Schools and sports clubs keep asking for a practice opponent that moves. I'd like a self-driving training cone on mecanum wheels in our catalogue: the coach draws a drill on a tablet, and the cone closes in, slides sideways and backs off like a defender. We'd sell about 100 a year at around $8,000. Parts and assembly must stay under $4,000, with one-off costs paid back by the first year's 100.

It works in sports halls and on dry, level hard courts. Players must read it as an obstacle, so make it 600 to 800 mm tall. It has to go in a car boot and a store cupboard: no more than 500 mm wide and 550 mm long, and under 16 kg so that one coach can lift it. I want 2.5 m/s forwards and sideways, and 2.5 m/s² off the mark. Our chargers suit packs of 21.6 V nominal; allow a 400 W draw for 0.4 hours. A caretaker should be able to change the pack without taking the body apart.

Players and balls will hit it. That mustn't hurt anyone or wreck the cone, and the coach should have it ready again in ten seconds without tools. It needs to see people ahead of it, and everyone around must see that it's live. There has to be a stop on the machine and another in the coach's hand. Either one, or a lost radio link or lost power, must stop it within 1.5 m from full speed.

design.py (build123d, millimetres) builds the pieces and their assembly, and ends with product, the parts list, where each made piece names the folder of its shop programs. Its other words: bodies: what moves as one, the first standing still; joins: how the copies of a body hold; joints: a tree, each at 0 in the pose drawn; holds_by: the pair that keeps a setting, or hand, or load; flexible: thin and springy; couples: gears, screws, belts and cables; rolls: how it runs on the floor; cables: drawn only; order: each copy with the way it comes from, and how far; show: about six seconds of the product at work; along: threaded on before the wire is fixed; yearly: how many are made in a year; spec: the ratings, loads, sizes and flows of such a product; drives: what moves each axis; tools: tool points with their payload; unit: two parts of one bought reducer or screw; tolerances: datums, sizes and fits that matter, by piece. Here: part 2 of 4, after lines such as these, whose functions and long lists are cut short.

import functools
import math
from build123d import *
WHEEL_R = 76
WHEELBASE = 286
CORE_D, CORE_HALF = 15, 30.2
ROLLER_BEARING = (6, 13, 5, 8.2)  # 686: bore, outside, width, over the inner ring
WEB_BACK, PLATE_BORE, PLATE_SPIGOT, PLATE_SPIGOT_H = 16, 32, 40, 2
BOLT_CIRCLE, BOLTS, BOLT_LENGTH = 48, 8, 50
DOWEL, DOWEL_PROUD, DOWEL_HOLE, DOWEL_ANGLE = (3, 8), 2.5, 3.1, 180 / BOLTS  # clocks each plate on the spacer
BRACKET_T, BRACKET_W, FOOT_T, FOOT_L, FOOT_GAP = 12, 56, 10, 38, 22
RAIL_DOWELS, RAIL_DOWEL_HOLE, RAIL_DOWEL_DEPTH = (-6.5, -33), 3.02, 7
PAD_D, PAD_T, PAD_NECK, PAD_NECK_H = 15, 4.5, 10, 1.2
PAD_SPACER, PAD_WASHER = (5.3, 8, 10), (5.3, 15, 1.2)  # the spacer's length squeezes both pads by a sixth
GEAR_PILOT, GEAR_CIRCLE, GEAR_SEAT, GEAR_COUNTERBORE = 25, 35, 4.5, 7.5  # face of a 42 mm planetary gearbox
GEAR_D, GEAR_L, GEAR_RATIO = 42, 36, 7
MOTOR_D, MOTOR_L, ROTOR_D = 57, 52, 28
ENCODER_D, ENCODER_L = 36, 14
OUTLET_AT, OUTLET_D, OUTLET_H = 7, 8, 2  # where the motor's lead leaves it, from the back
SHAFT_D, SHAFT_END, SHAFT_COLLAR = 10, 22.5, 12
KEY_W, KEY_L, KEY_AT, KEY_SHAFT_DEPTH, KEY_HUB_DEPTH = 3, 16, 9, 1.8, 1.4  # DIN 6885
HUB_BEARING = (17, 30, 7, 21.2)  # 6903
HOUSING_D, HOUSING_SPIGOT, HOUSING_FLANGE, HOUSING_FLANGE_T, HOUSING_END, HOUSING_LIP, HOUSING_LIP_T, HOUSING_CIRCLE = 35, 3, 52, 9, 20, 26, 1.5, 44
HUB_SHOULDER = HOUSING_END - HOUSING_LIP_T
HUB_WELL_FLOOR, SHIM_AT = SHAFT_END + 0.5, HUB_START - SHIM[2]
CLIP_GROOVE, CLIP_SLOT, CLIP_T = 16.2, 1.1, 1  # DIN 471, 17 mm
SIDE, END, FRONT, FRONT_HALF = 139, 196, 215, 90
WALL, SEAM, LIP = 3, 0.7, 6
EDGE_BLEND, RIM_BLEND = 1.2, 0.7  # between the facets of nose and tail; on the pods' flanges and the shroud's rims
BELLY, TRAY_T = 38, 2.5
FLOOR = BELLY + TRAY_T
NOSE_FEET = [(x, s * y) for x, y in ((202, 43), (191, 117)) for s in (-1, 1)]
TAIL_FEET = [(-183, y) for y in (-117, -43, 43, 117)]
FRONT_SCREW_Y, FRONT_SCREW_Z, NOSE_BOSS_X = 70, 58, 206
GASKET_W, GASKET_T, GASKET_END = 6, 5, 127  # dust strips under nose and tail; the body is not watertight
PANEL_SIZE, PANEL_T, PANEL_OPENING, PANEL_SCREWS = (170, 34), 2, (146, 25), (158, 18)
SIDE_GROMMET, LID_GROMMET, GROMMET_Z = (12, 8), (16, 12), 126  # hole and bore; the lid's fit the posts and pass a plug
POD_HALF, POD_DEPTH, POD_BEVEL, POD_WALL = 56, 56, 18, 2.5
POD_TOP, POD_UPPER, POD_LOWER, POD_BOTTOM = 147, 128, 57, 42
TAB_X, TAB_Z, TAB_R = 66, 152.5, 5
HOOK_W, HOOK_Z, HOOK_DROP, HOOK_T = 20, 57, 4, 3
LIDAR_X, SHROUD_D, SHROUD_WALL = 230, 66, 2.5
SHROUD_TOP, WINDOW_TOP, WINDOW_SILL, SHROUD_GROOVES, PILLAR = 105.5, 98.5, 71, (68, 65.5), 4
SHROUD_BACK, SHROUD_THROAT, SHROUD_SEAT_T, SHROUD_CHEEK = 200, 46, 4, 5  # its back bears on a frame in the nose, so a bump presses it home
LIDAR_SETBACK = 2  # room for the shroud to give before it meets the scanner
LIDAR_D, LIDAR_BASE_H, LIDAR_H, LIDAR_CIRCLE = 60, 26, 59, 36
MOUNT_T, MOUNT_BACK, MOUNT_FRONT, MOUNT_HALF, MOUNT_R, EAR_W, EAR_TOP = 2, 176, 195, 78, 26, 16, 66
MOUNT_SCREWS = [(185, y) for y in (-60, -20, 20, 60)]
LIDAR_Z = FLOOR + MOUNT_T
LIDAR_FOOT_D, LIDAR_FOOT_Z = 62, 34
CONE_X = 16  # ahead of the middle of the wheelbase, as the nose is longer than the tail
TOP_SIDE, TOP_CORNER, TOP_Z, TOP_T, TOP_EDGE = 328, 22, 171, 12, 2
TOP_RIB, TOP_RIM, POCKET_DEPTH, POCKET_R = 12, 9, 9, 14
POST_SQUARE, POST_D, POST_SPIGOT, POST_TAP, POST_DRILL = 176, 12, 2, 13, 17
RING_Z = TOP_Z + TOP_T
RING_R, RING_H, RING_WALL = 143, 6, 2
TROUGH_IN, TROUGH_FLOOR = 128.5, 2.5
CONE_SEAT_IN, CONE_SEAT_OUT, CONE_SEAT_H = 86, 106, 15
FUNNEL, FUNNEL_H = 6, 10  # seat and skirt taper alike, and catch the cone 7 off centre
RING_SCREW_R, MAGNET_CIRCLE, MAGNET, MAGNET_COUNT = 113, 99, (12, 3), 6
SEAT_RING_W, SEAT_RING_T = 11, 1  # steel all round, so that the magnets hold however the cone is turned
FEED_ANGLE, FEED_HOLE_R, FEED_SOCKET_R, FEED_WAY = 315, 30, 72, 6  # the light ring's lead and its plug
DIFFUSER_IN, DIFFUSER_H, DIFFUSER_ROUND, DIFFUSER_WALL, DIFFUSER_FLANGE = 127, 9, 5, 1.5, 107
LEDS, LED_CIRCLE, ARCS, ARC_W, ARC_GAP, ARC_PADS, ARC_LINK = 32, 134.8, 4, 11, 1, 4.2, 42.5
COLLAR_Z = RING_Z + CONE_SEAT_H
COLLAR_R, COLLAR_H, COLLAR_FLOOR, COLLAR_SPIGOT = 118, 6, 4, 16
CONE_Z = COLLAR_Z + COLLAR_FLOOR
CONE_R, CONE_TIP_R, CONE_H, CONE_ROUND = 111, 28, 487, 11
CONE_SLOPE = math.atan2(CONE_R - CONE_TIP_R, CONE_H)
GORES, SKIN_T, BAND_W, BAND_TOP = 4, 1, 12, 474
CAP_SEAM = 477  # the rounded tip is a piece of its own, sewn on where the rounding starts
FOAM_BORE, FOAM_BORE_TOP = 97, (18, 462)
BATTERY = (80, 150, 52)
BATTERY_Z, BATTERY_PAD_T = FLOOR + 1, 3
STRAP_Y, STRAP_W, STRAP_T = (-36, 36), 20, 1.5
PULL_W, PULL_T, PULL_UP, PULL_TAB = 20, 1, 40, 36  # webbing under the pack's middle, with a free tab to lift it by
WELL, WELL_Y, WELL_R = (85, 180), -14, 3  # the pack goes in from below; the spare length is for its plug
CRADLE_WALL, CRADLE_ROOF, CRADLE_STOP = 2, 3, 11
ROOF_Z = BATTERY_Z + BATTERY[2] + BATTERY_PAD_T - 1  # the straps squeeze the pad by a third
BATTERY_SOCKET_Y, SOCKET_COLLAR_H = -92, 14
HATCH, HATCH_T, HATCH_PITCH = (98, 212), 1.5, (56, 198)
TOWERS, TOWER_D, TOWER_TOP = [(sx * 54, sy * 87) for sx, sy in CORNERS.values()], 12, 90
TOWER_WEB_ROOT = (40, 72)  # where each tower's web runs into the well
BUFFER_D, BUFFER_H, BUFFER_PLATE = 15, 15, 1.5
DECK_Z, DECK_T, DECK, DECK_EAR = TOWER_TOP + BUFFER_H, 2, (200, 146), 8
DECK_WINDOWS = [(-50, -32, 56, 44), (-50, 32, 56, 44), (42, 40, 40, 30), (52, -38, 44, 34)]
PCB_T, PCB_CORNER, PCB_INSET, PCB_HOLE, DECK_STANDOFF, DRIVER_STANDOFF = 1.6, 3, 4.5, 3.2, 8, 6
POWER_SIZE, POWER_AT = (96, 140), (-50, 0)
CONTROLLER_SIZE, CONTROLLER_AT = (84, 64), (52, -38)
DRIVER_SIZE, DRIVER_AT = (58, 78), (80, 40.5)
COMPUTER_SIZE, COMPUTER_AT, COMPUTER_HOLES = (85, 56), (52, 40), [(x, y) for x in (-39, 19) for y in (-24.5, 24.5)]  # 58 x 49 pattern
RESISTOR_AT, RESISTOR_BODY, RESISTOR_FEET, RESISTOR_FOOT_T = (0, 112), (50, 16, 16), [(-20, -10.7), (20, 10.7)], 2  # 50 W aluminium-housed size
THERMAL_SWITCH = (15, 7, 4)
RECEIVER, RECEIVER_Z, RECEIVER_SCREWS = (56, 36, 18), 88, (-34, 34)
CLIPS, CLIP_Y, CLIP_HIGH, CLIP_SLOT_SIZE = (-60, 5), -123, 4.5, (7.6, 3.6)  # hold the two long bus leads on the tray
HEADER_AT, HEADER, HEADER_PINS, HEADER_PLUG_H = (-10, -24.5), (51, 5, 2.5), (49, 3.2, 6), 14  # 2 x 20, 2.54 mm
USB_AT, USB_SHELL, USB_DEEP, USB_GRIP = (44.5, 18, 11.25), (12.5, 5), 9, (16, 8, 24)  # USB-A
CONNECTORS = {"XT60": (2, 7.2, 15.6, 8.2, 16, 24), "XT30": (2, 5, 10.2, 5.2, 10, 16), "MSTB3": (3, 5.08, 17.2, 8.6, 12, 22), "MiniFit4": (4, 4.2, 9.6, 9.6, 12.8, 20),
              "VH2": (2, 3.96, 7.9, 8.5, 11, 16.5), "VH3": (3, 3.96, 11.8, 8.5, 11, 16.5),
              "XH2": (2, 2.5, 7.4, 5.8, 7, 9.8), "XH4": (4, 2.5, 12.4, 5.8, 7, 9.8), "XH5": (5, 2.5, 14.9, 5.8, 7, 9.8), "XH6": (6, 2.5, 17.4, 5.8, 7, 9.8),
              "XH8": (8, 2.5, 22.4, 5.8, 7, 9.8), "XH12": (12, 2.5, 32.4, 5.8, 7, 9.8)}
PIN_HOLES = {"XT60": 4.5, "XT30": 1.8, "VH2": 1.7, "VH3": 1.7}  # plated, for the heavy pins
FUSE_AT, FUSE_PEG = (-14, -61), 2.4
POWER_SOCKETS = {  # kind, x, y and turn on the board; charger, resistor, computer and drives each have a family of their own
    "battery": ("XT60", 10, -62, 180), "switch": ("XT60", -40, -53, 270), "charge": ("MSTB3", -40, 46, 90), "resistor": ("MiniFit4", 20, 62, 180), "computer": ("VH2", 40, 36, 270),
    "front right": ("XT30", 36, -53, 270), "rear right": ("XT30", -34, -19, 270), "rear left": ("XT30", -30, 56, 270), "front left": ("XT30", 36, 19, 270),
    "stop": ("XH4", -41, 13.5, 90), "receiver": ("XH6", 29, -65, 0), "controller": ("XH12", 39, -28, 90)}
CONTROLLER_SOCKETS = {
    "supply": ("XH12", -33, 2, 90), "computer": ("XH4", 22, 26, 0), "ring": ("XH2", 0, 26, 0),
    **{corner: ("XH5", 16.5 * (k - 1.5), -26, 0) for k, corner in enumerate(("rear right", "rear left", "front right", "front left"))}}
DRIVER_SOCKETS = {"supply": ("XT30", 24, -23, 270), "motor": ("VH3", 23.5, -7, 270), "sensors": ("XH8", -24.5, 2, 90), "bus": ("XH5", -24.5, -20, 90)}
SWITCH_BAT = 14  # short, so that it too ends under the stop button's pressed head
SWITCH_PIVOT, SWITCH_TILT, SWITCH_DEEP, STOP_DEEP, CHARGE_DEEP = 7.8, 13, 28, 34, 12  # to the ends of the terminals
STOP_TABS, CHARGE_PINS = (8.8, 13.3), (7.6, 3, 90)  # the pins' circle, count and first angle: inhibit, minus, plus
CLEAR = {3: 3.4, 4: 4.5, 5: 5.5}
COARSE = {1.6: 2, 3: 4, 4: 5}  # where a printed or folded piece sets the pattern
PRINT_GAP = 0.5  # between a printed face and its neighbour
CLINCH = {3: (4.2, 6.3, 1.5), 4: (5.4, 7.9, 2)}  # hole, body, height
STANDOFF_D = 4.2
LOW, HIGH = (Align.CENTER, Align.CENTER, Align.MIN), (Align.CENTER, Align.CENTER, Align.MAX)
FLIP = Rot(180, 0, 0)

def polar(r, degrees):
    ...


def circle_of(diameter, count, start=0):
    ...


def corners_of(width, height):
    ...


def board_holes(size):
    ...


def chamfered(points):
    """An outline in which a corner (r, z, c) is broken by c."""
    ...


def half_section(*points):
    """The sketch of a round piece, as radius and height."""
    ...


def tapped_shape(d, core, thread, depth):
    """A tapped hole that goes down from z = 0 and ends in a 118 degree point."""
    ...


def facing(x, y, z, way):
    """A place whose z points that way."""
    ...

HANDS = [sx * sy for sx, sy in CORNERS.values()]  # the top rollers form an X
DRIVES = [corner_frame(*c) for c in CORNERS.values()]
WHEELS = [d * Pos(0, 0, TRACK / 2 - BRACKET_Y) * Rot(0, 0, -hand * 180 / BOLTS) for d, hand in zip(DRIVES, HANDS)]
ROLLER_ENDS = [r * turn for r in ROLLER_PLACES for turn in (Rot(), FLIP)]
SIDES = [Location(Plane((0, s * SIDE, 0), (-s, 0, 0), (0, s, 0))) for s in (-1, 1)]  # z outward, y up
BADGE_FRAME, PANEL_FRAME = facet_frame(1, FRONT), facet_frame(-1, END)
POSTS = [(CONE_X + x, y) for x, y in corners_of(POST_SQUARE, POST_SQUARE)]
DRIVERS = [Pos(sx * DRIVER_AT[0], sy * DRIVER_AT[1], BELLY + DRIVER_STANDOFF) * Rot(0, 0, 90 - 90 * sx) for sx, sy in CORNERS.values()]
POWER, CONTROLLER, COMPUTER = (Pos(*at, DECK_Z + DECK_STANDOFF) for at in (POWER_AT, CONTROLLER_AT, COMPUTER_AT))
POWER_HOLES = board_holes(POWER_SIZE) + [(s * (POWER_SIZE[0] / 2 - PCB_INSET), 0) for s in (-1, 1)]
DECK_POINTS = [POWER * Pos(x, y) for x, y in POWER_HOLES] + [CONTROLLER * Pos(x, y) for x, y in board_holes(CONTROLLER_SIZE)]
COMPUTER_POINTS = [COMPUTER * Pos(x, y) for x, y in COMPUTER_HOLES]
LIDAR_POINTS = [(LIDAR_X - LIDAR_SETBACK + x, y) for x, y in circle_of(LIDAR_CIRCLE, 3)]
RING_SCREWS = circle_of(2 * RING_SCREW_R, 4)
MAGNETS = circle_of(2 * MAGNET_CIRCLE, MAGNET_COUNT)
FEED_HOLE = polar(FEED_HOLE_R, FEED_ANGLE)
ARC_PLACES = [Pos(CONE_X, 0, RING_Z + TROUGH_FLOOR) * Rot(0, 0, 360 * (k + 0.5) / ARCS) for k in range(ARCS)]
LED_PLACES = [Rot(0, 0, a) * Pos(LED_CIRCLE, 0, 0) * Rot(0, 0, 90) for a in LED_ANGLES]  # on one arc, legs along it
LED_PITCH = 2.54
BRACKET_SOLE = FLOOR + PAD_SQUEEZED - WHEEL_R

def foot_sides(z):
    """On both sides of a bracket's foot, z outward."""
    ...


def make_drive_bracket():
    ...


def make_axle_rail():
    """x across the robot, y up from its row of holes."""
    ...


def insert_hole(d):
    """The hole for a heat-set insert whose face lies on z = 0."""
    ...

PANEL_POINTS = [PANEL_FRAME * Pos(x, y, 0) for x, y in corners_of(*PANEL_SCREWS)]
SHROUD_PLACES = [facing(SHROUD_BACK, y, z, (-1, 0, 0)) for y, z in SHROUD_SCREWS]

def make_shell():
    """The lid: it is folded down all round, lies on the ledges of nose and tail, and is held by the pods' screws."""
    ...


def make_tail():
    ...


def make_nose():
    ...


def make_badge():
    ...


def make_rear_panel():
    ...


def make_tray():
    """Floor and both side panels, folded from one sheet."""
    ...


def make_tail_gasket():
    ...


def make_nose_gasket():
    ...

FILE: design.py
def make_side_pod():
    """x along the robot, y up from the floor, z out from the side panel."""
    profile = [(POD_BOTTOM, 0), (POD_BOTTOM, POD_DEPTH - POD_BEVEL), (POD_LOWER, POD_DEPTH), (POD_UPPER, POD_DEPTH), (POD_TOP, POD_DEPTH - POD_BEVEL), (POD_TOP, 0)]
    with BuildPart() as pod:
        with BuildSketch(Plane.YZ):
            Polygon(*profile, align=None)
        extrude(amount=POD_HALF, both=True)
        offset(amount=-POD_WALL, openings=pod.faces().sort_by(Axis.Z)[0], kind=Kind.INTERSECTION)
        outside = lambda p: abs(p.X) > POD_HALF - 0.1 or any(math.dist((p.Y, p.Z), q) < 0.1 for q in profile)
        fillet([e for e in pod.edges() if e.center().Z > 1 and outside(e.center())], 1)
        with BuildSketch():  # flange and screw tabs
            with Locations((0, POD_BOTTOM)):
                Rectangle(2 * (TAB_X + TAB_R), POD_TOP + 1.5 - POD_BOTTOM, align=(Align.CENTER, Align.MIN))
            with Locations((0, HOOK_Z + HOOK_T)):
                Rectangle(2 * (POD_HALF - POD_WALL), POD_TOP - POD_WALL - HOOK_Z - HOOK_T, align=(Align.CENTER, Align.MIN), mode=Mode.SUBTRACT)
            with Locations((-TAB_X, TAB_Z), (TAB_X, TAB_Z)):
                Circle(TAB_R)
                Rectangle(2 * TAB_R, 2 * TAB_R, align=(Align.CENTER, Align.MAX))
                Circle(COARSE[3] / 2, mode=Mode.SUBTRACT)
        extrude(amount=POD_WALL)
        rim = pod.faces().filter_by(Plane.XY).filter_by_position(Axis.Z, POD_WALL - 0.1, POD_WALL + 0.1).sort_by(SortBy.AREA)[-1].outer_wire()
        fillet(rim.edges().filter_by(lambda e: e.center().Y > POD_TOP + 1 or abs(e.center().X) > TAB_X), RIM_BLEND)
        behind = -TRAY_T - PRINT_GAP
        with BuildSketch(Plane.YZ):  # hook that drops behind the side panel
            Polygon((HOOK_Z, 0), (HOOK_Z, behind), (HOOK_Z - HOOK_DROP + 1, behind), (HOOK_Z - HOOK_DROP, behind - 1), (HOOK_Z - HOOK_DROP, behind - HOOK_T),
                    (HOOK_Z + HOOK_T, behind - HOOK_T), (HOOK_Z + HOOK_T, 0), align=None)
        extrude(amount=HOOK_W / 2, both=True)
    return pod.part


# Lidar
def make_lidar_shroud():
    r, back = SHROUD_D / 2, SHROUD_BACK - LIDAR_X
    with BuildPart() as shroud:
        with BuildSketch(Plane.XY.offset(LIDAR_Z)):
            Circle(r)
            Rectangle(r, 2 * r, align=(Align.MAX, Align.CENTER))
        extrude(amount=SHROUD_TOP - LIDAR_Z)
        split(bisect_by=Plane.YZ.offset(back), keep=Keep.TOP)
        fillet(shroud.edges().group_by(Axis.Z)[-1].filter_by(lambda e: e.center().X > back + 1), 1.2)
        with BuildSketch(Plane.XY.offset(LIDAR_Z)):
            with Locations((-LIDAR_SETBACK, 0)):
                SlotCenterToCenter(2 * LIDAR_SETBACK, 2 * (r - SHROUD_WALL))
            Rectangle(r, SHROUD_THROAT, align=(Align.MAX, Align.CENTER))
        extrude(amount=SHROUD_TOP - SHROUD_WALL - LIDAR_Z, mode=Mode.SUBTRACT)
        with Locations((0, 0, LIDAR_Z)):
            Box(r, 2 * (r - SHROUD_WALL), MOUNT_T, align=(Align.MAX, Align.CENTER, Align.MIN), mode=Mode.SUBTRACT)  # clear of the bracket
        with Locations((FRONT + PILLAR - LIDAR_X, 0, WINDOW_SILL)):
            Box(2 * r, 3 * r, WINDOW_TOP - WINDOW_SILL, align=(Align.MIN, Align.CENTER, Align.MIN), mode=Mode.SUBTRACT)
        rims = shroud.edges().filter_by(GeomType.CIRCLE).filter_by(lambda e: abs(e.radius - r) < 0.1 and e.center().Z < WINDOW_TOP + 1)
        fillet(rims, RIM_BLEND)
        with BuildSketch(*[Plane.XY.offset(z) for z in SHROUD_GROOVES]):  # two grooves under the sill
            Rectangle(3 * r, 3 * r)
            Circle(r - 0.8, mode=Mode.SUBTRACT)
            Rectangle(2 * r, 2 * (r - 0.8), align=(Align.MAX, Align.CENTER), mode=Mode.SUBTRACT)
            with Locations((FRONT - WALL - LIDAR_X, 0)):
                Rectangle(2 * r, 3 * r, align=(Align.MAX, Align.CENTER), mode=Mode.SUBTRACT)
        extrude(amount=0.5, both=True, mode=Mode.SUBTRACT)
        with Locations(*[Pos(-LIDAR_X, 0, 0) * p for p in SHROUD_PLACES]):
            add(insert_hole(3), mode=Mode.SUBTRACT)
    return shroud.part


def make_lidar_foot():
    """The dark guard under the lidar."""
    with BuildPart() as foot:
        with Locations((0, 0, LIDAR_FOOT_Z)):
            Cylinder(LIDAR_FOOT_D / 2, LIDAR_Z - PRINT_GAP - LIDAR_FOOT_Z, align=LOW)
        fillet(foot.edges().group_by(Axis.Z)[0], 3.5)
        with BuildSketch(Plane.XY.offset(FLOOR)):
            Circle(MOUNT_R + PRINT_GAP)
            Rectangle(LIDAR_FOOT_D, 2 * (MOUNT_R + PRINT_GAP), align=(Align.MAX, Align.CENTER))
        extrude(amount=MOUNT_T, mode=Mode.SUBTRACT)
        with Locations(*[Pos(x - LIDAR_X, y, LIDAR_FOOT_Z) * FLIP for x, y in LIDAR_POINTS]):
            CounterBoreHole(CLEAR[3] / 2, 3.2, 2.5)
        with Locations(*[Rot(0, 0, a) * facing(LIDAR_FOOT_D / 2, 0, LIDAR_FOOT_Z + 4, (1, 0, 0)) for a in (-68, -50, -18)]):
            Hole(0.9, 2.5)  # dimples in the rim
    return foot.part


EAR_BEND = NOSE_BOSS_X - 2 * MOUNT_T  # where the ears start to turn up


def mount_base():
    with BuildSketch() as base:
        with Locations((MOUNT_BACK, 0)):
            Rectangle(MOUNT_FRONT - MOUNT_BACK, 2 * MOUNT_HALF, align=(Align.MIN, Align.CENTER))
            Rectangle(LIDAR_X - MOUNT_BACK, 2 * MOUNT_R, align=(Align.MIN, Align.CENTER))
        with Locations((MOUNT_BACK, -FRONT_SCREW_Y), (MOUNT_BACK, FRONT_SCREW_Y)):
            Rectangle(EAR_BEND - MOUNT_BACK, EAR_W, align=(Align.MIN, Align.CENTER))
        with Locations((LIDAR_X, 0)):
            Circle(MOUNT_R)
        fillet(base.vertices().filter_by(lambda v: v.X < MOUNT_FRONT + 0.1), 1.5)
        with Locations(*MOUNT_SCREWS):
            Circle(CLINCH[4][0] / 2, mode=Mode.SUBTRACT)
        with Locations(*LIDAR_POINTS):
            Circle(CLEAR[3] / 2, mode=Mode.SUBTRACT)
    return base.sketch


def mount_ears():
    """As y and height above the floor."""
    with BuildSketch() as ears:
        with Locations((-FRONT_SCREW_Y, LIDAR_Z + MOUNT_T), (FRONT_SCREW_Y, LIDAR_Z + MOUNT_T)):
            Rectangle(EAR_W, EAR_TOP - LIDAR_Z - MOUNT_T, align=(Align.CENTER, Align.MIN))
        fillet(ears.vertices().group_by(Axis.Y)[-1], 3)
        with Locations((-FRONT_SCREW_Y, FRONT_SCREW_Z), (FRONT_SCREW_Y, FRONT_SCREW_Z)):
            Circle(CLINCH[3][0] / 2, mode=Mode.SUBTRACT)
    return ears.sketch


def make_lidar_bracket():
    with BuildPart() as bracket:
        extrude(Pos(0, 0, FLOOR) * mount_base(), amount=MOUNT_T, dir=(0, 0, 1))
        extrude(Plane.YZ.offset(NOSE_BOSS_X) * mount_ears(), amount=MOUNT_T, dir=(-1, 0, 0))
        with BuildSketch(Plane.XZ.offset(-FRONT_SCREW_Y), Plane.XZ.offset(FRONT_SCREW_Y)):
            with Locations((EAR_BEND, LIDAR_Z + MOUNT_T)):
                Circle(2 * MOUNT_T)
                Circle(MOUNT_T, mode=Mode.SUBTRACT)
                Rectangle(2 * MOUNT_T, 2 * MOUNT_T, align=(Align.MIN, Align.MAX), mode=Mode.INTERSECT)
        extrude(amount=EAR_W / 2, both=True)
    return bracket.part


# Plate, ring and cone
POST_L = TOP_Z + POST_SPIGOT - FLOOR
POCKET_SPANS = [(TOP_RIB / 2, (POST_SQUARE - TOP_RIB) / 2), ((POST_SQUARE + TOP_RIB) / 2, TOP_SIDE / 2 - TOP_RIM)]
POCKETS = [((x0 + x1) / 2, (y0 + y1) / 2, x1 - x0, y1 - y0) for x0, x1 in POCKET_SPANS for y0, y1 in POCKET_SPANS]  # in one quarter
SINK_D = 11.4  # ISO 10642 M5


def make_plate_post():
    with BuildPart() as post:
        Cylinder(POST_D / 2, POST_L, align=LOW)
        chamfer(post.edges().filter_by(GeomType.CIRCLE), 0.5)
        with Locations(FLIP, Pos(0, 0, POST_L)):
            add(tapped_shape(5, 4.2, POST_TAP, POST_DRILL), mode=Mode.SUBTRACT)
    return post.part


def make_top_plate():
    with BuildPart() as plate:
        with BuildSketch():
            RectangleRounded(TOP_SIDE, TOP_SIDE, TOP_CORNER)
        extrude(amount=TOP_T)
        fillet(plate.edges().group_by(Axis.Z)[0] + plate.edges().group_by(Axis.Z)[-1], TOP_EDGE)
        with BuildSketch():  # pockets underneath
            for x, y, w, h in POCKETS:
                with Locations(*corners_of(2 * x, 2 * y)):
                    RectangleRounded(w, h, POCKET_R)
        extrude(amount=POCKET_DEPTH, mode=Mode.SUBTRACT)
        with Locations(*corners_of(POST_SQUARE, POST_SQUARE)):
            Cylinder(POST_D / 2 + 0.2, POST_SPIGOT, align=LOW, mode=Mode.SUBTRACT)
            with Locations((0, 0, TOP_T)):
                CounterSinkHole(CLEAR[5] / 2, SINK_D / 2, counter_sink_angle=90)
        with Locations(*[(x, y, TOP_T) for x, y in RING_SCREWS]):
            Hole(4 / 2)
        with Locations(FEED_HOLE):
            Hole(LID_GROMMET[0] / 2)  # for the ring's lead and its plug
    return plate.part


FEED_SOCKET = Rot(0, 0, FEED_ANGLE) * Location(Plane((FEED_SOCKET_R, 0, CONNECTORS["XH2"][3] / 2 + 0.2), (0, 1, 0), (-1, 0, 0)))  # lies on its side and faces the middle


def make_ring_carrier():
    w, seat, (length, width, deep) = RING_WALL, CONE_SEAT_H, CONNECTORS["XH2"][2:5]
    mouth, throat, under, outward = CONE_SEAT_IN + FUNNEL, seat - FUNNEL_H, seat - SEAT_RING_T - w, (Align.MIN, Align.CENTER, Align.MIN)
    with BuildPart() as carrier:
        revolve(half_section((RING_R, 0), (RING_R, RING_H), (RING_R - w, RING_H), (RING_R - w, TROUGH_FLOOR), (TROUGH_IN, TROUGH_FLOOR), (TROUGH_IN, RING_H), (CONE_SEAT_OUT, RING_H),
                             (CONE_SEAT_OUT, seat), (mouth, seat), (CONE_SEAT_IN, throat), (CONE_SEAT_IN, 0), (CONE_SEAT_IN + w, 0), (CONE_SEAT_IN + w, throat - 0.5), (mouth + 0.5, under),
                             (CONE_SEAT_OUT - w, under), (CONE_SEAT_OUT - w, RING_H - w), (TROUGH_IN - w, RING_H - w), (TROUGH_IN - w, 0)), Axis.Z)
        with BuildSketch(Plane.XY.offset(seat)):  # bed of the steel ring
            Circle(MAGNET_CIRCLE + (SEAT_RING_W + PRINT_GAP) / 2)
            Circle(MAGNET_CIRCLE - (SEAT_RING_W + PRINT_GAP) / 2, mode=Mode.SUBTRACT)
        extrude(amount=-SEAT_RING_T, mode=Mode.SUBTRACT)
        with Locations(*RING_SCREWS):
            Cylinder(4.5, RING_H - 1, align=LOW)
            Hole(COARSE[3] / 2)
        with Locations(*circle_of(2 * LED_CIRCLE, LEDS, 180 / LEDS)):
            Hole(3)  # room for the lamps' legs
        with PolarLocations(LED_CIRCLE, ARCS):
            Box(ARC_W - 3, 2 * polar(LED_CIRCLE, 180 / ARCS - ARC_LINK)[1] + 4, TROUGH_FLOOR, align=LOW, mode=Mode.SUBTRACT)  # and for the links' solder
        with PolarLocations(FEED_SOCKET_R, 1, FEED_ANGLE):  # tongue, and the way for the ring's lead
            Box(CONE_SEAT_IN + 1 - FEED_SOCKET_R, length + 0.4 + 2 * w, RING_H - w, align=outward)
            Box(LED_CIRCLE + 3.5 - FEED_SOCKET_R, FEED_WAY, RING_H - w, align=outward, mode=Mode.SUBTRACT)
        with PolarLocations(FEED_SOCKET_R - deep, 1, FEED_ANGLE):  # pocket of its socket
            Box(deep, length + 0.4 + 2 * w, width + 0.2 + w, align=outward)
            Box(deep, length + 0.4, width + 0.2, align=outward, mode=Mode.SUBTRACT)
    return carrier.part


def make_seat_ring():
    with BuildPart() as ring:
        Cylinder(MAGNET_CIRCLE + SEAT_RING_W / 2, SEAT_RING_T, align=LOW)
        Hole(MAGNET_CIRCLE - SEAT_RING_W / 2)
    return ring.part


def make_ring_diffuser():
    w = DIFFUSER_WALL
    with BuildPart() as diffuser:
        with BuildSketch(Plane.XZ):
            with BuildLine():
                FilletPolyline((RING_R, 0), (RING_R, DIFFUSER_H), (DIFFUSER_IN, DIFFUSER_H), (DIFFUSER_IN, w), radius=DIFFUSER_ROUND)
                Polyline((DIFFUSER_IN, w), (DIFFUSER_FLANGE, w), (DIFFUSER_FLANGE, 0), (DIFFUSER_IN + w, 0))
                FilletPolyline((DIFFUSER_IN + w, 0), (DIFFUSER_IN + w, DIFFUSER_H - w), (RING_R - w, DIFFUSER_H - w), (RING_R - w, 0), radius=DIFFUSER_ROUND - 1)
                Line((RING_R - w, 0), (RING_R, 0))
            make_face()
        revolve(axis=Axis.Z)
        with Locations(*RING_SCREWS):
            Hole(CLEAR[3] / 2)
    return diffuser.part


def make_cone_collar():
    """Only its magnets hold the cone: a ball or a player knocks it off, and it is set back by hand."""
    bead, tip, w = CONE_R + SKIN_T + 0.2, CONE_SEAT_IN - SEAM, RING_WALL
    skirt, across = tip + FUNNEL, w * math.hypot(1, FUNNEL / FUNNEL_H)
    taper = (FOAM_BORE - FOAM_BORE_TOP[0]) / FOAM_BORE_TOP[1] * (COLLAR_SPIGOT - COLLAR_FLOOR)
    with BuildPart() as collar:
        with BuildSketch(Plane.XZ) as section:
            Polygon(*chamfered([(tip - across, -FUNNEL_H), (tip, -FUNNEL_H, 0.8), (skirt, 0), (COLLAR_R, 0), (COLLAR_R, COLLAR_H), (bead, COLLAR_H), (bead, COLLAR_FLOOR), (FOAM_BORE, COLLAR_FLOOR),
                                (FOAM_BORE - taper, COLLAR_SPIGOT), (FOAM_BORE - taper - w, COLLAR_SPIGOT), (FOAM_BORE - w, COLLAR_FLOOR), (skirt - across, COLLAR_FLOOR), (skirt - across, 0)]), align=None)
            fillet(section.vertices().group_by(Axis.X)[-1], 2.5)
        revolve(axis=Axis.Z)
        with Locations(*MAGNETS):
            Cylinder(MAGNET[0] / 2 + 0.2, MAGNET[1], align=LOW, mode=Mode.SUBTRACT)
    return collar.part


def cone_form(inset):
    """The cone's shape that far under its skin."""
    with BuildPart() as form:
        with BuildSketch(Plane.XZ) as section:
            Polygon((0, 0), (CONE_R - inset, 0), (CONE_TIP_R - inset * 0.85, CONE_H - inset), (0, CONE_H - inset), align=None)
            fillet(section.vertices().group_by(Axis.Y)[-1].sort_by(Axis.X)[-1], CONE_ROUND - inset)
        revolve(axis=Axis.Z)
    return form.part


def ply_radius(ply, z=0):
    """Of the cover's face that lies that many plies outside the gores."""
    return CONE_R + ply * SKIN_T / math.cos(CONE_SLOPE) - z * math.tan(CONE_SLOPE)


def ply_section(ply, top):
    return half_section((ply_radius(ply - 1), 0), (ply_radius(ply), 0), (ply_radius(ply, top), top), (ply_radius(ply - 1, top), top))


def make_cone_skin():
    """One of the cover's gores, which butt under the seam tapes."""
    with BuildPart() as gore:
        revolve(Rot(0, 0, -180 / GORES) * ply_section(0, CAP_SEAM), Axis.Z, 360 / GORES)
    return gore.part


def make_seam_tape():
    """Laps two gores and is stitched down each edge."""
    with BuildPart() as tape:
        revolve(Rot(0, 0, -180 / GORES) * ply_section(1, BAND_TOP), Axis.Z, 360 / GORES)
        Box(3 * CONE_R, BAND_W, 3 * CONE_H, mode=Mode.INTERSECT)
    return tape.part


def make_cone_cap():
    # Its seam allowance is left off
    with BuildPart() as cap:
        add(cone_form(0))
        add(cone_form(SKIN_T), mode=Mode.SUBTRACT)
        split(bisect_by=Plane.XY.offset(CAP_SEAM), keep=Keep.TOP)
    return cap.part


def cone_hollow():
    with BuildPart() as hollow:
        Cone(FOAM_BORE, *FOAM_BORE_TOP, align=LOW)
        fillet(hollow.edges().group_by(Axis.Z)[-1], 10)
    return hollow.part


def make_cone_core():
    with BuildPart() as core:
        add(cone_form(SKIN_T))
        add(cone_hollow(), mode=Mode.SUBTRACT)
    return core.part


# Battery, deck and boards
def make_battery_cradle():
    """A well over the tray's window: the pack is strapped up against its roof, and its towers carry the deck."""
    roof, end, socket = ROOF_Z - FLOOR, -BATTERY[1] / 2 - 1, CONNECTORS["XT60"][2:4]
    with BuildPart() as cradle:
        with BuildSketch():
            with Locations((0, WELL_Y)):
                RectangleRounded(WELL[0] + 2 * CRADLE_WALL, WELL[1] + 2 * CRADLE_WALL, WELL_R + CRADLE_WALL)
        extrude(amount=roof + CRADLE_ROOF)
        with BuildSketch():  # towers, and their webs to the walls
            with Locations(*TOWERS):
                Circle(TOWER_D / 2)
            for tower, root in zip(TOWERS, corners_of(2 * TOWER_WEB_ROOT[0], 2 * TOWER_WEB_ROOT[1])):
                SlotCenterPoint((Vector(tower) + root) / 2, tower, 2 * CRADLE_WALL)
        extrude(amount=TOWER_TOP - FLOOR)
        with BuildSketch():  # the well, less two stops for the pack's end
            with Locations((0, WELL_Y)):
                RectangleRounded(*WELL, WELL_R)
            with Locations(*[(s * (WELL[0] - CRADLE_STOP) / 2, end) for s in (-1, 1)]):
                Rectangle(CRADLE_STOP, CRADLE_WALL + 1, align=(Align.CENTER, Align.MAX), mode=Mode.SUBTRACT)
        extrude(amount=roof, mode=Mode.SUBTRACT)
        with Locations((0, BATTERY_SOCKET_Y, roof)):
            Box(socket[0] + 5, socket[1] + 5, SOCKET_COLLAR_H, align=HIGH)
            Box(socket[0] + 0.4, socket[1] + 0.4, SOCKET_COLLAR_H, align=HIGH, mode=Mode.SUBTRACT)
        with BuildSketch(Plane.XY.offset(roof)):  # window, way for the leads and slots for the straps
            RectangleRounded(BATTERY[0] - 24, 2 * STRAP_Y[1] - STRAP_W - 16, 6)
            with Locations((0, BATTERY_SOCKET_Y)):
                SlotOverall(socket[0] - 2, socket[1] - 2.5)
            with Locations(*[(s * (WELL[0] + BATTERY[0]) / 4, y) for s in (-1, 1) for y in STRAP_Y]):
                Rectangle((WELL[0] - BATTERY[0]) / 2, STRAP_W + 2)
        extrude(amount=CRADLE_ROOF, mode=Mode.SUBTRACT)
        with Locations(*[Pos(x, y, 0) * FLIP for x, y in TOWERS]):
            add(insert_hole(4), mode=Mode.SUBTRACT)
        with Locations(*[(x, y, TOWER_TOP - FLOOR) for x, y in TOWERS]):
            Hole(5 / 2, 12)
    return cradle.part


def make_battery_hatch():
    with BuildPart() as hatch:
        with BuildSketch():
            RectangleRounded(*HATCH, 6)
            with Locations(*corners_of(*HATCH_PITCH)):
                Circle(CLEAR[4] / 2, mode=Mode.SUBTRACT)
        extrude(amount=HATCH_T)
    return hatch.part


def make_battery_pad():
    with BuildPart() as pad:
        with BuildSketch():
            RectangleRounded(BATTERY[0] - 2, BATTERY[1] - 2, 5)
        extrude(amount=BATTERY_PAD_T)
    return pad.part


def make_deck():
    with BuildPart() as deck:
        with BuildSketch() as flat:
            RectangleRounded(*DECK, 4)
            with Locations(*[(x, 0) for x in (-TOWERS[0][0], TOWERS[0][0])]):
                SlotOverall(2 * (abs(TOWERS[0][1]) + DECK_EAR), 2 * DECK_EAR, rotation=90)
            fillet(flat.vertices().filter_by(lambda v: abs(abs(v.Y) - DECK[1] / 2) < 0.1 and abs(v.X) < DECK[0] / 2 - 10), 2)
            for x, y, w, h in DECK_WINDOWS:
                with Locations((x, y)):
                    RectangleRounded(w, h, 5, mode=Mode.SUBTRACT)
            with Locations(*TOWERS):
                Circle(CLEAR[4] / 2, mode=Mode.SUBTRACT)
            with Locations(*[tuple(p.position)[:2] for p in DECK_POINTS + COMPUTER_POINTS]):
                Circle(STANDOFF_D / 2, mode=Mode.SUBTRACT)
        extrude(amount=DECK_T)
    return deck.part


def bare_board(size, holes, sockets):
    with BuildPart() as board:
        with BuildSketch():
            RectangleRounded(*size, PCB_CORNER)
            with Locations(*holes):
                Circle(PCB_HOLE / 2, mode=Mode.SUBTRACT)
            for kind, x, y, turn in (socket for socket in sockets.values() if socket[0] in PIN_HOLES):
                ways, pitch = CONNECTORS[kind][:2]
                with Locations(Location((x, y), turn)), GridLocations(pitch, 0, ways, 1):
                    Circle(PIN_HOLES[kind] / 2, mode=Mode.SUBTRACT)
        extrude(amount=PCB_T)
    return board.part

def make_power_board():
    with BuildPart() as board:
        add(bare_board(POWER_SIZE, POWER_HOLES, POWER_SOCKETS))
        with Locations(FUSE_AT):
            Hole(FUSE_PEG / 2)
    return board.part


def make_controller_board():
    return bare_board(CONTROLLER_SIZE, board_holes(CONTROLLER_SIZE), CONTROLLER_SOCKETS)


def make_driver_board():
    return bare_board(DRIVER_SIZE, board_holes(DRIVER_SIZE), DRIVER_SOCKETS)


ARC_HALF = 180 / ARCS - ARC_GAP / 2


def make_led_board():
    with BuildPart() as board:
        with BuildSketch():
            Circle(LED_CIRCLE + ARC_W / 2)
            Circle(LED_CIRCLE - ARC_W / 2, mode=Mode.SUBTRACT)
            Polygon((0, 0), polar(2 * RING_R, -ARC_HALF), polar(2 * RING_R, ARC_HALF), align=None, mode=Mode.INTERSECT)
            with Locations(*[led * Pos(s * LED_PITCH / 2, 0) for led in LED_PLACES for s in (-1, 1)]):
                Circle(0.9 / 2, mode=Mode.SUBTRACT)
        extrude(amount=PCB_T)
    return board.part


# Bought units
GEAR_BACK = -BRACKET_T - GEAR_L
MOTOR_BACK = GEAR_BACK - MOTOR_L
PLANET_Z, PLANET_W, PLANET_CIRCLE, PLANET_D, SUN_D = GEAR_BACK + 8, 10, 18, 12.4, 5.1


def make_gearbox_ring():
    face, room = -BRACKET_T, (PLANET_CIRCLE + PLANET_D) / 2 + 0.25
    with BuildPart() as ring:
        revolve(half_section((4.2, GEAR_BACK), (MOTOR_D / 2, GEAR_BACK), (MOTOR_D / 2, GEAR_BACK + 5, 1), (GEAR_D / 2, GEAR_BACK + 5), (GEAR_D / 2, face, 0.5), (GEAR_PILOT / 2, face),
                             (GEAR_PILOT / 2, face + 2, 0.4), (SHAFT_COLLAR / 2 + 0.03, face + 2), (SHAFT_COLLAR / 2 + 0.03, face - 12), (room, face - 12), (room, GEAR_BACK + 6), (4.2, GEAR_BACK + 6)), Axis.Z)
        with Locations(*[(x, y, face) for x, y in circle_of(GEAR_CIRCLE, 4)]):
            Hole(4 / 2, 9)
    return ring.part


def make_gearbox_carrier():
    """Planets, carrier and output shaft."""
    disc = PLANET_Z + PLANET_W
    with BuildPart() as carrier:
        revolve(half_section((0, disc), (14.5, disc), (14.5, -BRACKET_T - 12.05), (SHAFT_COLLAR / 2, -BRACKET_T - 12.05), (SHAFT_COLLAR / 2, SHIM_AT), (SHAFT_D / 2 - 0.01, SHIM_AT),
                             (SHAFT_D / 2 - 0.01, SHAFT_END, 0.5), (2, SHAFT_END), (2, SHAFT_END - 12), (0, SHAFT_END - 12)), Axis.Z)
        with Locations(*[(x, y, PLANET_Z) for x, y in circle_of(PLANET_CIRCLE, 3)]):
            Cylinder(PLANET_D / 2, PLANET_W + 1, align=LOW)
        with BuildSketch(Plane.YZ.offset(SHAFT_D / 2 - KEY_SHAFT_DEPTH)):
            with Locations((0, KEY_AT)):
                SlotOverall(KEY_L, KEY_W, rotation=90)
        extrude(amount=KEY_W, mode=Mode.SUBTRACT)
    return carrier.part


def make_motor_stator():
    bore = ROTOR_D / 2 + 0.5
    with BuildPart() as stator:
        revolve(half_section((4.03, MOTOR_BACK), (MOTOR_D / 2, MOTOR_BACK, 2), (MOTOR_D / 2, GEAR_BACK), (4.03, GEAR_BACK), (4.03, GEAR_BACK - 7), (bore, GEAR_BACK - 7),
                             (bore, MOTOR_BACK + 7), (4.03, MOTOR_BACK + 7)), Axis.Z)
        with Locations(facing(0, MOTOR_D / 2 + OUTLET_H, MOTOR_BACK + OUTLET_AT, (0, 1, 0))):
            Cylinder(OUTLET_D / 2, 2 * OUTLET_H, align=HIGH)
    return stator.part


def make_motor_rotor():
    """Magnets, shaft and sun pinion."""
    rear, front, sun = MOTOR_BACK + 7.05, GEAR_BACK - 7.05, PLANET_Z + PLANET_W - 0.5
    with BuildPart() as rotor:
        revolve(half_section((0, MOTOR_BACK - 9), (4, MOTOR_BACK - 9), (4, rear), (ROTOR_D / 2, rear), (ROTOR_D / 2, front), (4, front), (4, PLANET_Z - 1), (SUN_D / 2, PLANET_Z - 1),
                             (SUN_D / 2, sun), (0, sun)), Axis.Z)
    return rotor.part


def make_motor_encoder():
    with BuildPart() as encoder:
        revolve(half_section((0, MOTOR_BACK - ENCODER_L), (ENCODER_D / 2, MOTOR_BACK - ENCODER_L, 1.5), (ENCODER_D / 2, MOTOR_BACK), (13, MOTOR_BACK), (13, MOTOR_BACK - 11), (0, MOTOR_BACK - 11)), Axis.Z)
    return encoder.part


def make_lidar_base():
    with BuildPart() as base:
        Cylinder(LIDAR_D / 2, LIDAR_BASE_H, align=LOW)
        with Locations((0, 0, LIDAR_BASE_H)):
            Hole(4.03, 12)
        with Locations(*circle_of(LIDAR_CIRCLE, 3)):
            Cylinder(3 / 2, 8, align=LOW, mode=Mode.SUBTRACT)
    return base.part


def make_lidar_window():
    r = LIDAR_D / 2
    with BuildPart() as window:
        revolve(half_section((r, LIDAR_BASE_H), (r, LIDAR_H, 1.5), (0, LIDAR_H), (0, LIDAR_H - 2), (r - 1.5, LIDAR_H - 2), (r - 1.5, LIDAR_BASE_H)), Axis.Z)
    return window.part


def make_lidar_head():
    """The spinning laser and receiver."""
    with BuildPart() as head:
        revolve(half_section((0, LIDAR_BASE_H - 11.95), (4, LIDAR_BASE_H - 11.95), (4, LIDAR_BASE_H + 1), (24, LIDAR_BASE_H + 1), (24, LIDAR_H - 5, 2), (4, LIDAR_H - 5), (4, LIDAR_H - 2.05), (0, LIDAR_H - 2.05)), Axis.Z)
        with Locations(*[facing(24, y, LIDAR_BASE_H + 15, (1, 0, 0)) for y in (-8, 8)]):
            Hole(5, 8)
    return head.part


def make_battery():
    with BuildPart() as battery:
        Box(*BATTERY, align=LOW)
        fillet(battery.edges(), 4)
    return battery.part


def make_battery_pull():
    """Stuck up both sides of the pack; its tab lies folded against the hatch."""
    with BuildPart() as pull:
        with BuildSketch(Plane.XZ):
            with Locations((0, -PULL_T)):
                Rectangle(BATTERY[0] + 2 * PULL_T, PULL_UP, align=(Align.CENTER, Align.MIN))
                Rectangle(PULL_T, 2 * PULL_T, align=(Align.MIN, Align.MAX))
            with Locations((0, -3 * PULL_T)):
                Rectangle(PULL_TAB, PULL_T, align=Align.MIN)
            Rectangle(BATTERY[0], PULL_UP, align=(Align.CENTER, Align.MIN), mode=Mode.SUBTRACT)
        extrude(amount=PULL_W / 2, both=True)
    return pull.part


def make_drive_pad():
    """From the tray's face, unsqueezed; its neck centres it in the tray's hole."""
    bore = PAD_SPACER[1] / 2
    with BuildPart() as pad:
        revolve(half_section((bore, -PAD_NECK_H), (PAD_NECK / 2, -PAD_NECK_H, 0.3), (PAD_NECK / 2, 0), (PAD_D / 2, 0), (PAD_D / 2, PAD_T), (bore, PAD_T)), Axis.Z)
    return pad.part


def make_battery_strap():
    low, high = BATTERY_Z - STRAP_T, ROOF_Z + CRADLE_ROOF + STRAP_T
    with BuildPart() as strap:
        with BuildSketch(Plane.XZ):
            with Locations((0, (low + high) / 2)):
                RectangleRounded(BATTERY[0] + 2 * STRAP_T, high - low, STRAP_T + 0.1)
                RectangleRounded(BATTERY[0], high - low - 2 * STRAP_T, 0.1, mode=Mode.SUBTRACT)
        extrude(amount=STRAP_W / 2, both=True)
    return strap.part


def make_computer_board():
    with BuildPart() as board:
        with BuildSketch():
            RectangleRounded(*COMPUTER_SIZE, 3)
            with Locations(*COMPUTER_HOLES):
                Circle(2.7 / 2, mode=Mode.SUBTRACT)
        extrude(amount=PCB_T)
    return board.part


def make_computer_sockets():
    with BuildPart() as sockets:
        with Locations(*[(USB_AT[0], k * USB_AT[1], PCB_T) for k in (-1, 0, 1)]):
            Box(18, 14, 15, align=(Align.MAX, Align.CENTER, Align.MIN))  # three USB stacks
        with BuildSketch(Plane.YZ.offset(USB_AT[0])):
            with Locations((0, PCB_T + 7.5)):
                with GridLocations(USB_AT[1], 7.5, 3, 2):
                    Rectangle(*USB_SHELL)
        extrude(amount=-USB_DEEP, mode=Mode.SUBTRACT)
        with Locations((-10, 0, PCB_T)):
            Box(40, 34, 10, align=LOW)  # heat sink
            with Locations((0, 0, 3)), GridLocations(0, 4, 1, 8):
                Box(40, 2.5, 7, align=LOW, mode=Mode.SUBTRACT)
        with Locations((*HEADER_AT, PCB_T)):
            Box(*HEADER, align=LOW)
            with Locations((0, 0, HEADER[2])):
                Box(*HEADER_PINS, align=LOW)
    return sockets.part


def make_header_plug():
    with BuildPart() as plug:
        Box(*HEADER[:2], HEADER_PLUG_H, align=LOW)
        Box(*HEADER_PINS, align=LOW, mode=Mode.SUBTRACT)
    return plug.part


def make_usb_plug():
    """From the socket's mouth, z outward."""
    with BuildPart() as plug:
        with Locations((0, 0, 3)):
            Box(*USB_GRIP, align=LOW)
            fillet(plug.edges().filter_by(Axis.Z), 2)
            Box(*USB_SHELL, USB_DEEP + 3, align=HIGH)
    return plug.part


def make_cable_clip():
    width, height = CLIP_SLOT_SIZE
    with BuildPart() as clip:
        Box(14, 14, 1.5, align=LOW)
        with BuildSketch(Plane.YZ):
            with Locations((0, CLIP_HIGH - 1)):
                RectangleRounded(width + 2.4, height + 4.4, 1.5)
            with Locations((0, CLIP_HIGH)):
                RectangleRounded(width, height, 1, mode=Mode.SUBTRACT)
                Rectangle(2.4, height, align=(Align.CENTER, Align.MIN), mode=Mode.SUBTRACT)
            Rectangle(3 * width, height, align=(Align.CENTER, Align.MAX), mode=Mode.SUBTRACT)
        extrude(amount=3, both=True)
    return clip.part


def make_brake_resistor():
    with BuildPart() as resistor:
        Box(*RESISTOR_BODY, align=LOW)
        chamfer(resistor.edges().filter_by(Axis.X).group_by(Axis.Z)[-1], 3)
        with BuildSketch():
            with Locations(*RESISTOR_FEET):
                Rectangle(10, 8)
        extrude(amount=RESISTOR_FOOT_T)
        with Locations(*[(x, y, RESISTOR_FOOT_T) for x, y in RESISTOR_FEET]):
            Cylinder(3.3, RESISTOR_BODY[2], align=LOW, mode=Mode.SUBTRACT)
            Hole(3.2 / 2)
        with Locations((0, 0, RESISTOR_BODY[2] / 2)):
            Cylinder(1.2, RESISTOR_BODY[0] + 20, rotation=(0, 90, 0))  # terminals
        with Locations((0, 0, RESISTOR_BODY[2])):
            Box(*THERMAL_SWITCH, align=LOW)
    return resistor.part


def make_stop_receiver():
    with BuildPart() as receiver:
        with BuildSketch():
            RectangleRounded(*RECEIVER[:2], 3)
        extrude(amount=RECEIVER[2])
        with BuildSketch():
            SlotCenterToCenter(2 * RECEIVER_SCREWS[1], 10)
            with Locations(*[(x, 0) for x in RECEIVER_SCREWS]):
                Circle(CLEAR[3] / 2, mode=Mode.SUBTRACT)
        extrude(amount=2)
    return receiver.part


def make_block(size):
    with BuildPart() as block:
        Box(*size, align=LOW)
    return block.part


def make_buffer_stud():
    with BuildPart() as stud:
        revolve(half_section((0, -10), (2, -10, 0.48), (2, 0), (BUFFER_D / 2 - 0.3, 0), (BUFFER_D / 2 - 0.3, BUFFER_PLATE), (0, BUFFER_PLATE)), Axis.Z)
    return stud.part


def make_buffer_rubber():
    bush = BUFFER_H - 5.02
    with BuildPart() as rubber:
        revolve(half_section((0, BUFFER_PLATE), (BUFFER_D / 2, BUFFER_PLATE), (BUFFER_D / 2, BUFFER_H - BUFFER_PLATE), (3.14, BUFFER_H - BUFFER_PLATE), (3.14, bush), (0, bush)), Axis.Z)
    return rubber.part


def make_buffer_nut():
    under, bush = BUFFER_H - BUFFER_PLATE, BUFFER_H - 5
    with BuildPart() as nut:
        revolve(half_section((0, bush), (3.12, bush), (3.12, under), (BUFFER_D / 2 - 0.3, under), (BUFFER_D / 2 - 0.3, BUFFER_H), (2, BUFFER_H), (2, bush + 1), (0, bush + 1)), Axis.Z)
    return nut.part


def make_stop_body():
    with BuildPart() as body:
        Cylinder(10, 5, align=LOW)
        fillet(body.edges().group_by(Axis.Z)[-1], 1.2)
        Cylinder(8, 9.5, align=HIGH)
        with Locations((0, 0, 5)):
            Hole(6.71, 5)
    return body.part


def make_stop_head():
    with BuildPart() as head:
        with Locations((0, 0, 13)):
            Cylinder(15, 14, align=LOW)
        fillet(head.edges().group_by(Axis.Z)[-1], 7)
        fillet(head.edges().group_by(Axis.Z)[0], 1.5)
        with Locations((0, 0, 4.2)):
            Cylinder(6.56, 10, align=LOW)
    return head.part


def make_stop_nut():
    with BuildPart() as nut:
        with BuildSketch(Plane.XY.offset(-PANEL_T)):
            Circle(10)
            Circle(8, mode=Mode.SUBTRACT)
            with PolarLocations(10, 12):
                Circle(1, mode=Mode.SUBTRACT)
        extrude(amount=-4)
    return nut.part


def make_stop_contacts():
    with BuildPart() as contacts:
        with Locations((0, 0, -9.5)):
            Box(20, 20, 6, align=HIGH)
        fillet(contacts.edges().filter_by(Axis.Z), 2)
        with Locations((0, 0, -9.5)):
            with GridLocations(8.8, 0, 2, 1):
                Box(8.5, 17.8, 18.5, align=HIGH)
            with GridLocations(*STOP_TABS, 2, 2):
                Box(2.8, 0.5, STOP_DEEP - 9.5, align=HIGH)
    return contacts.part


def make_switch_body():
    """From the back of the panel."""
    with BuildPart() as body:
        Box(29, 17.5, 20, align=HIGH)
        Cylinder(6, 12, align=LOW)
        with Locations((0, 0, 12)):
            Hole(4.35, 8.6)
        with GridLocations(CONNECTORS["XT60"][1], 0, 2, 1):
            Box(1, 8, SWITCH_DEEP, align=HIGH)
    return body.part


def make_switch_lever():
    with BuildPart() as lever:
        with Locations(Location((0, 0, SWITCH_PIVOT), (0, -SWITCH_TILT, 0))):
            Sphere(4.3)
            Cone(2, 3, SWITCH_BAT, align=LOW)
    return lever.part


def make_charge_socket():
    """GX16, from the back of the panel."""
    with BuildPart() as socket:
        revolve(half_section((0, -7.5), (8, -7.5), (8, -2.5), (9.5, -2.5), (9.5, 0), (8, 0), (8, 11.5, 0.4), (6.6, 11.5), (6.6, 1), (0, 1)), Axis.Z)
        with Locations(*[(x, y, -CHARGE_DEEP) for x, y in circle_of(*CHARGE_PINS)]):
            Cylinder(1, 21.5, align=LOW)
    return socket.part


def keyed_outline(kind, inset=0):
    """A connector from above; two broken corners at pin 1, the minus of an XT plug, keep it from going in the wrong way round."""
    x, y = (size / 2 - inset for size in CONNECTORS[kind][2:4])
    with BuildSketch() as outline:
        Polygon(*chamfered([(-x, -y, y / 3), (x, -y), (x, y), (-x, y, y / 3)]), align=None)
    return outline.sketch


def make_socket(kind):
    high = CONNECTORS[kind][4]
    with BuildPart() as socket:
        extrude(keyed_outline(kind), amount=high)
        extrude(Pos(0, 0, 2) * keyed_outline(kind, 0.7), amount=high, mode=Mode.SUBTRACT)
    return socket.part


def make_plug(kind):
    high, mated = CONNECTORS[kind][4:]
    with BuildPart() as plug:
        extrude(Pos(0, 0, 2) * keyed_outline(kind, 0.75), amount=high - 2)
        extrude(Pos(0, 0, high) * keyed_outline(kind), amount=mated - high)
    return plug.part


# Standard parts
CAP_HEAD = {1.6: (3, 1.6, 1.5), 2.5: (4.5, 2.5, 2), 3: (5.5, 3, 2.5), 4: (7, 4, 3)}  # ISO 4762: across, high, key
BUTTON_HEAD = {3: (5.7, 1.65, 2), 4: (7.6, 2.2, 2.5), 5: (9.5, 2.75, 3), 8: (14, 4.4, 5)}  # ISO 7380


def screw(d, length, head, key, depth, shank_top=0):
    top = head[-1][1]
    with BuildPart() as body:
        revolve(half_section((0, -length), (d / 2, -length, 0.1 * d), (d / 2, shank_top), *head, (0, top)), Axis.Z)
        with BuildSketch(Plane.XY.offset(top)):
            RegularPolygon(key / 2, 6, major_radius=False)
        extrude(amount=-depth, mode=Mode.SUBTRACT)
    return body.part


def make_cap_screw(d, length):
    across, high, key = CAP_HEAD[d]
    return screw(d, length, [(across / 2, 0), (across / 2, high, 0.08 * d)], key, 0.55 * high)


def make_button_screw(d, length):
    across, high, key = BUTTON_HEAD[d]
    return screw(d, length, [(across / 2, 0), (across / 2, 0.15 * high), (0.45 * across, 0.45 * high), (0.35 * across, 0.78 * high), (0.24 * across, high)], key, 0.6 * high)


def make_countersunk_screw(d, length):
    return screw(d, length, [(1.12 * d, 0)], 0.6 * d, 0.4 * d, -0.62 * d)


def make_ring(bore, outside, length, align=LOW):
    """A washer, insert, standoff or panel nut."""
    with BuildPart() as ring:
        Cylinder(outside / 2, length, align=align)
        Hole(bore / 2)
    return ring.part


def make_hex_nut(d, flats, high):
    with BuildPart() as nut:
        with BuildSketch():
            RegularPolygon(flats / 2, 6, major_radius=False)
            Circle(d / 2, mode=Mode.SUBTRACT)
        extrude(amount=high)
    return nut.part


def make_clinch_nut(d):
    shank, body, high = CLINCH[d]
    with BuildPart() as nut:
        revolve(half_section((d / 2, -0.9), (shank / 2, -0.9), (shank / 2, 0), (body / 2, 0), (body / 2, high), (d / 2, high)), Axis.Z)
    return nut.part


def raceway(radius, width, play):
    """The deep groove in which the balls hold a bearing's inner ring along its axis; it is drawn square"""
    low, high, floor = width / 3 + play, 2 * width / 3 - play, radius - 0.08 * width
    return [(radius, low), (floor, low), (floor, high), (radius, high)]


def make_inner_ring(bore, outside, width, over):
    with BuildPart() as ring:
        revolve(half_section((bore / 2, 0, 0.3), (over / 2, 0), *raceway(over / 2, width, 0), (over / 2, width), (bore / 2, width, 0.3)), Axis.Z)
    return ring.part


def make_outer_ring(bore, outside, width, over):
    """One piece with its balls and seals"""
    gap, rim = over / 2 + 0.05, outside / 2 - (over - bore) / 2
    with BuildPart() as ring:
        revolve(half_section((gap, 0.3), (rim, 0.3), (rim, 0), (outside / 2, 0, 0.3), (outside / 2, width, 0.3), (rim, width), (rim, width - 0.3), (gap, width - 0.3),
                             *raceway(gap, width, 0.05)[::-1]), Axis.Z)
    return ring.part


def make_circlip():
    inner = CLIP_GROOVE / 2
    with BuildPart() as clip:
        with BuildSketch():
            with Locations((0, 0.45)):
                Circle(inner + 1.85)
            with Locations((0, -0.6 * inner)):
                Rectangle(10, inner, align=(Align.CENTER, Align.MAX))
            Circle(inner + 3.8, mode=Mode.INTERSECT)
            Circle(inner, mode=Mode.SUBTRACT)
            Rectangle(3.3, 2 * inner, align=(Align.CENTER, Align.MAX), mode=Mode.SUBTRACT)
            with Locations((-3.3, -9.6), (3.3, -9.6)):
                Circle(0.85, mode=Mode.SUBTRACT)
        extrude(amount=CLIP_T)
    return clip.part


def make_dowel():
    with BuildPart() as dowel:
        Cylinder(DOWEL[0] / 2, DOWEL[1], align=LOW)
        chamfer(dowel.edges().filter_by(GeomType.CIRCLE), 0.3)
    return dowel.part


def make_key():
    with BuildPart() as key:
        with BuildSketch():
            SlotOverall(KEY_L, KEY_W)
        extrude(amount=KEY_W)
        chamfer(key.edges().group_by(Axis.Z)[0] + key.edges().group_by(Axis.Z)[-1], 0.2)
    return key.part


def make_grommet(sizes, panel):
    """Pushed in from outside until its tapered lip snaps behind the wall."""
    hole, bore = (d / 2 for d in sizes)
    with BuildPart() as grommet:
        revolve(half_section((bore, 2, 0.4), (hole + 2, 2, 0.8), (hole + 2, 0), (hole, 0), (hole, -panel), (hole + 0.6, -panel), (hole - 0.5, -panel - 2), (bore, -panel - 2, 0.4)), Axis.Z)
    return grommet.part


def make_magnet():
    with BuildPart() as magnet:
        Cylinder(MAGNET[0] / 2, MAGNET[1], align=LOW)
    return magnet.part


def make_led():
    with BuildPart() as led:
        Cylinder(2.5, 8.6, align=LOW)
        fillet(led.edges().group_by(Axis.Z)[-1], 2.4)
        Cylinder(2.9, 1, align=LOW)
        with GridLocations(LED_PITCH, 0, 2, 1):
            Box(0.5, 0.5, 4, align=HIGH)
    return led.part


def around(place, diameter, count, z, start=0):
    return [place * Pos(x, y, z) for x, y in circle_of(diameter, count, start)]


def from_below(points, z=BELLY):
    return [Pos(x, y, z) * FLIP for x, y in points]


def copies(piece, places):
    return [place * piece for place in places]


def on_drives(z=0):
    return [d * Pos(0, 0, z) for d in DRIVES]


def on_cone(z, points=((0, 0),)):
    return [Pos(CONE_X + x, y, z) for x, y in points]


def wheels_of(hand, turn=Rot()):
    return [w * turn for w, h in zip(WHEELS, HANDS) if h == hand]


ROLLER_BEARINGS = [end * Pos(0, 0, CORE_HALF - ROLLER_BEARING[2]) for end in ROLLER_ENDS]
HUB_BEARINGS = [d * Pos(0, 0, z) for d in DRIVES for z in (-HOUSING_SPIGOT, HUB_SHOULDER - HUB_BEARING[2])]
RAILS = [Location(Plane((x + s * BRACKET_W / 2, 0, WHEEL_R + BRACKET_SOLE + FOOT_T / 2), (0, s, 0), (s, 0, 0))) for x in (WHEELBASE / 2, -WHEELBASE / 2) for s in (-1, 1)]
FOOT_DOWELS = [side * Pos(0, 0, DOWEL_PROUD - DOWEL[1]) for z in RAIL_DOWELS for side in foot_sides(z)]  # on one bracket
BUFFERS = [Pos(x, y, TOWER_TOP) for x, y in TOWERS]
LIDAR = Pos(LIDAR_X - LIDAR_SETBACK, 0, LIDAR_Z)
DOWELS = [w * Pos(*polar(BOLT_CIRCLE / 2, DOWEL_ANGLE), z) for w in WHEELS for z in (-WEB_BACK - DOWEL_PROUD, WEB_BACK + DOWEL_PROUD - DOWEL[1])]
SEAMS = [Pos(CONE_X, 0, CONE_Z) * Rot(0, 0, 360 * k / GORES) for k in range(GORES)]
GORE_PLACES = [seam * Rot(0, 0, 180 / GORES) for seam in SEAMS]
RING_SOCKET = Pos(CONE_X, 0, RING_Z) * FEED_SOCKET
BEHIND_PANEL = Pos(0, 0, -PANEL_T)
SMALL_INSERTS = [*[p * BEHIND_PANEL for p in PANEL_POINTS], *SHROUD_PLACES, *on_cone(RING_Z, RING_SCREWS)]
LARGE_INSERTS = [*from_below(TAIL_FEET + NOSE_FEET + TOWERS, FLOOR), *BUFFERS]
RECEIVER_POINTS = [SIDES[0] * Pos(x, RECEIVER_Z, 0) for x in RECEIVER_SCREWS]
FRONT_SCREWS = [facing(FRONT - 2, s * FRONT_SCREW_Y, FRONT_SCREW_Z, (1, 0, 0)) for s in (-1, 1)]
ON_BOARD = Pos(0, 0, PCB_T)
BATTERY_SOCKET = Pos(0, BATTERY_SOCKET_Y, ROOF_Z) * Rot(0, 180, 0)  # the chamfer, the minus of an XT60, lies at the black core
HEADER_PLUG = COMPUTER * Pos(*HEADER_AT, PCB_T + HEADER[2])
USB_PLUG = COMPUTER * ON_BOARD * Location(Plane(USB_AT, (0, 1, 0), (1, 0, 0)))
BOARDS = {"Power board-1": (POWER, POWER_SOCKETS), "Controller board-1": (CONTROLLER, CONTROLLER_SOCKETS), **{f"Driver board-{c + 1}": (place, DRIVER_SOCKETS) for c, place in enumerate(DRIVERS)}}
SOCKETS = {kind: [(board, place * Pos(x, y, PCB_T) * Rot(0, 0, turn)) for board, (place, sockets) in BOARDS.items() for k, x, y, turn in sockets.values() if k == kind] for kind in CONNECTORS}
SOCKET_PLACES = {kind: [place for _, place in sockets] for kind, sockets in SOCKETS.items()}

if __name__ == "__main__":
    assembly = Compound(children=[
        make_tray(),  # Tray-1
        make_shell(),  # Shell-1
        make_nose(),  # Nose-1
        make_tail(),  # Tail-1
        *copies(make_side_pod(), SIDES),  # Side pod
        BADGE_FRAME * Pos(0, 0, -WALL) * make_badge(),  # Badge-1
        PANEL_FRAME * make_rear_panel(),  # Rear panel-1
        Pos(1 + GASKET_W / 2 - END, 0, FLOOR) * make_tail_gasket(),  # Tail gasket-1
        *copies(make_nose_gasket(), [Pos(0, 0, FLOOR + GASKET_T / 2) * turn for turn in (Rot(), FLIP)]),  # Nose gasket
        make_lidar_bracket(),  # Lidar bracket-1
        Pos(LIDAR_X, 0, 0) * make_lidar_shroud(),  # Lidar shroud-1
        Pos(LIDAR_X, 0, 0) * make_lidar_foot(),  # Lidar foot-1
        LIDAR * make_lidar_base(),  # Lidar base-1
        LIDAR * make_lidar_window(),  # Lidar window-1
        LIDAR * make_lidar_head(),  # Lidar head-1
        *copies(make_plate_post(), [Pos(x, y, FLOOR) for x, y in POSTS]),  # Plate post
        *copies(make_top_plate(), on_cone(TOP_Z)),  # Top plate
        *copies(make_ring_carrier(), on_cone(RING_Z)),  # Ring carrier
        *copies(make_ring_diffuser(), on_cone(RING_Z + RING_H)),  # Ring diffuser
        *copies(make_led_board(), ARC_PLACES),  # LED board
        *copies(make_led(), [arc * led * ON_BOARD for arc in ARC_PLACES for led in LED_PLACES]),  # Green LED
        *copies(make_cone_collar(), on_cone(COLLAR_Z)),  # Cone collar
        *copies(make_cone_core(), on_cone(CONE_Z)),  # Cone core
        *copies(make_cone_skin(), GORE_PLACES),  # Cone skin
        *copies(make_seam_tape(), SEAMS),  # Seam tape
        *copies(make_cone_cap(), on_cone(CONE_Z)),  # Cone cap
        *copies(make_magnet(), on_cone(COLLAR_Z, MAGNETS)),  # Magnet
        *copies(make_seat_ring(), on_cone(COLLAR_Z - SEAT_RING_T)),  # Seat ring
        RING_SOCKET * make_socket("XH2"),  # Ring socket-1
        RING_SOCKET * make_plug("XH2"),  # Ring plug-1
        *copies(make_drive_bracket(), DRIVES),  # Drive bracket
        *copies(make_dowel(), [d * dowel for d in DRIVES for dowel in FOOT_DOWELS]),  # Rail dowel
        *copies(make_axle_rail(), RAILS),  # Axle rail
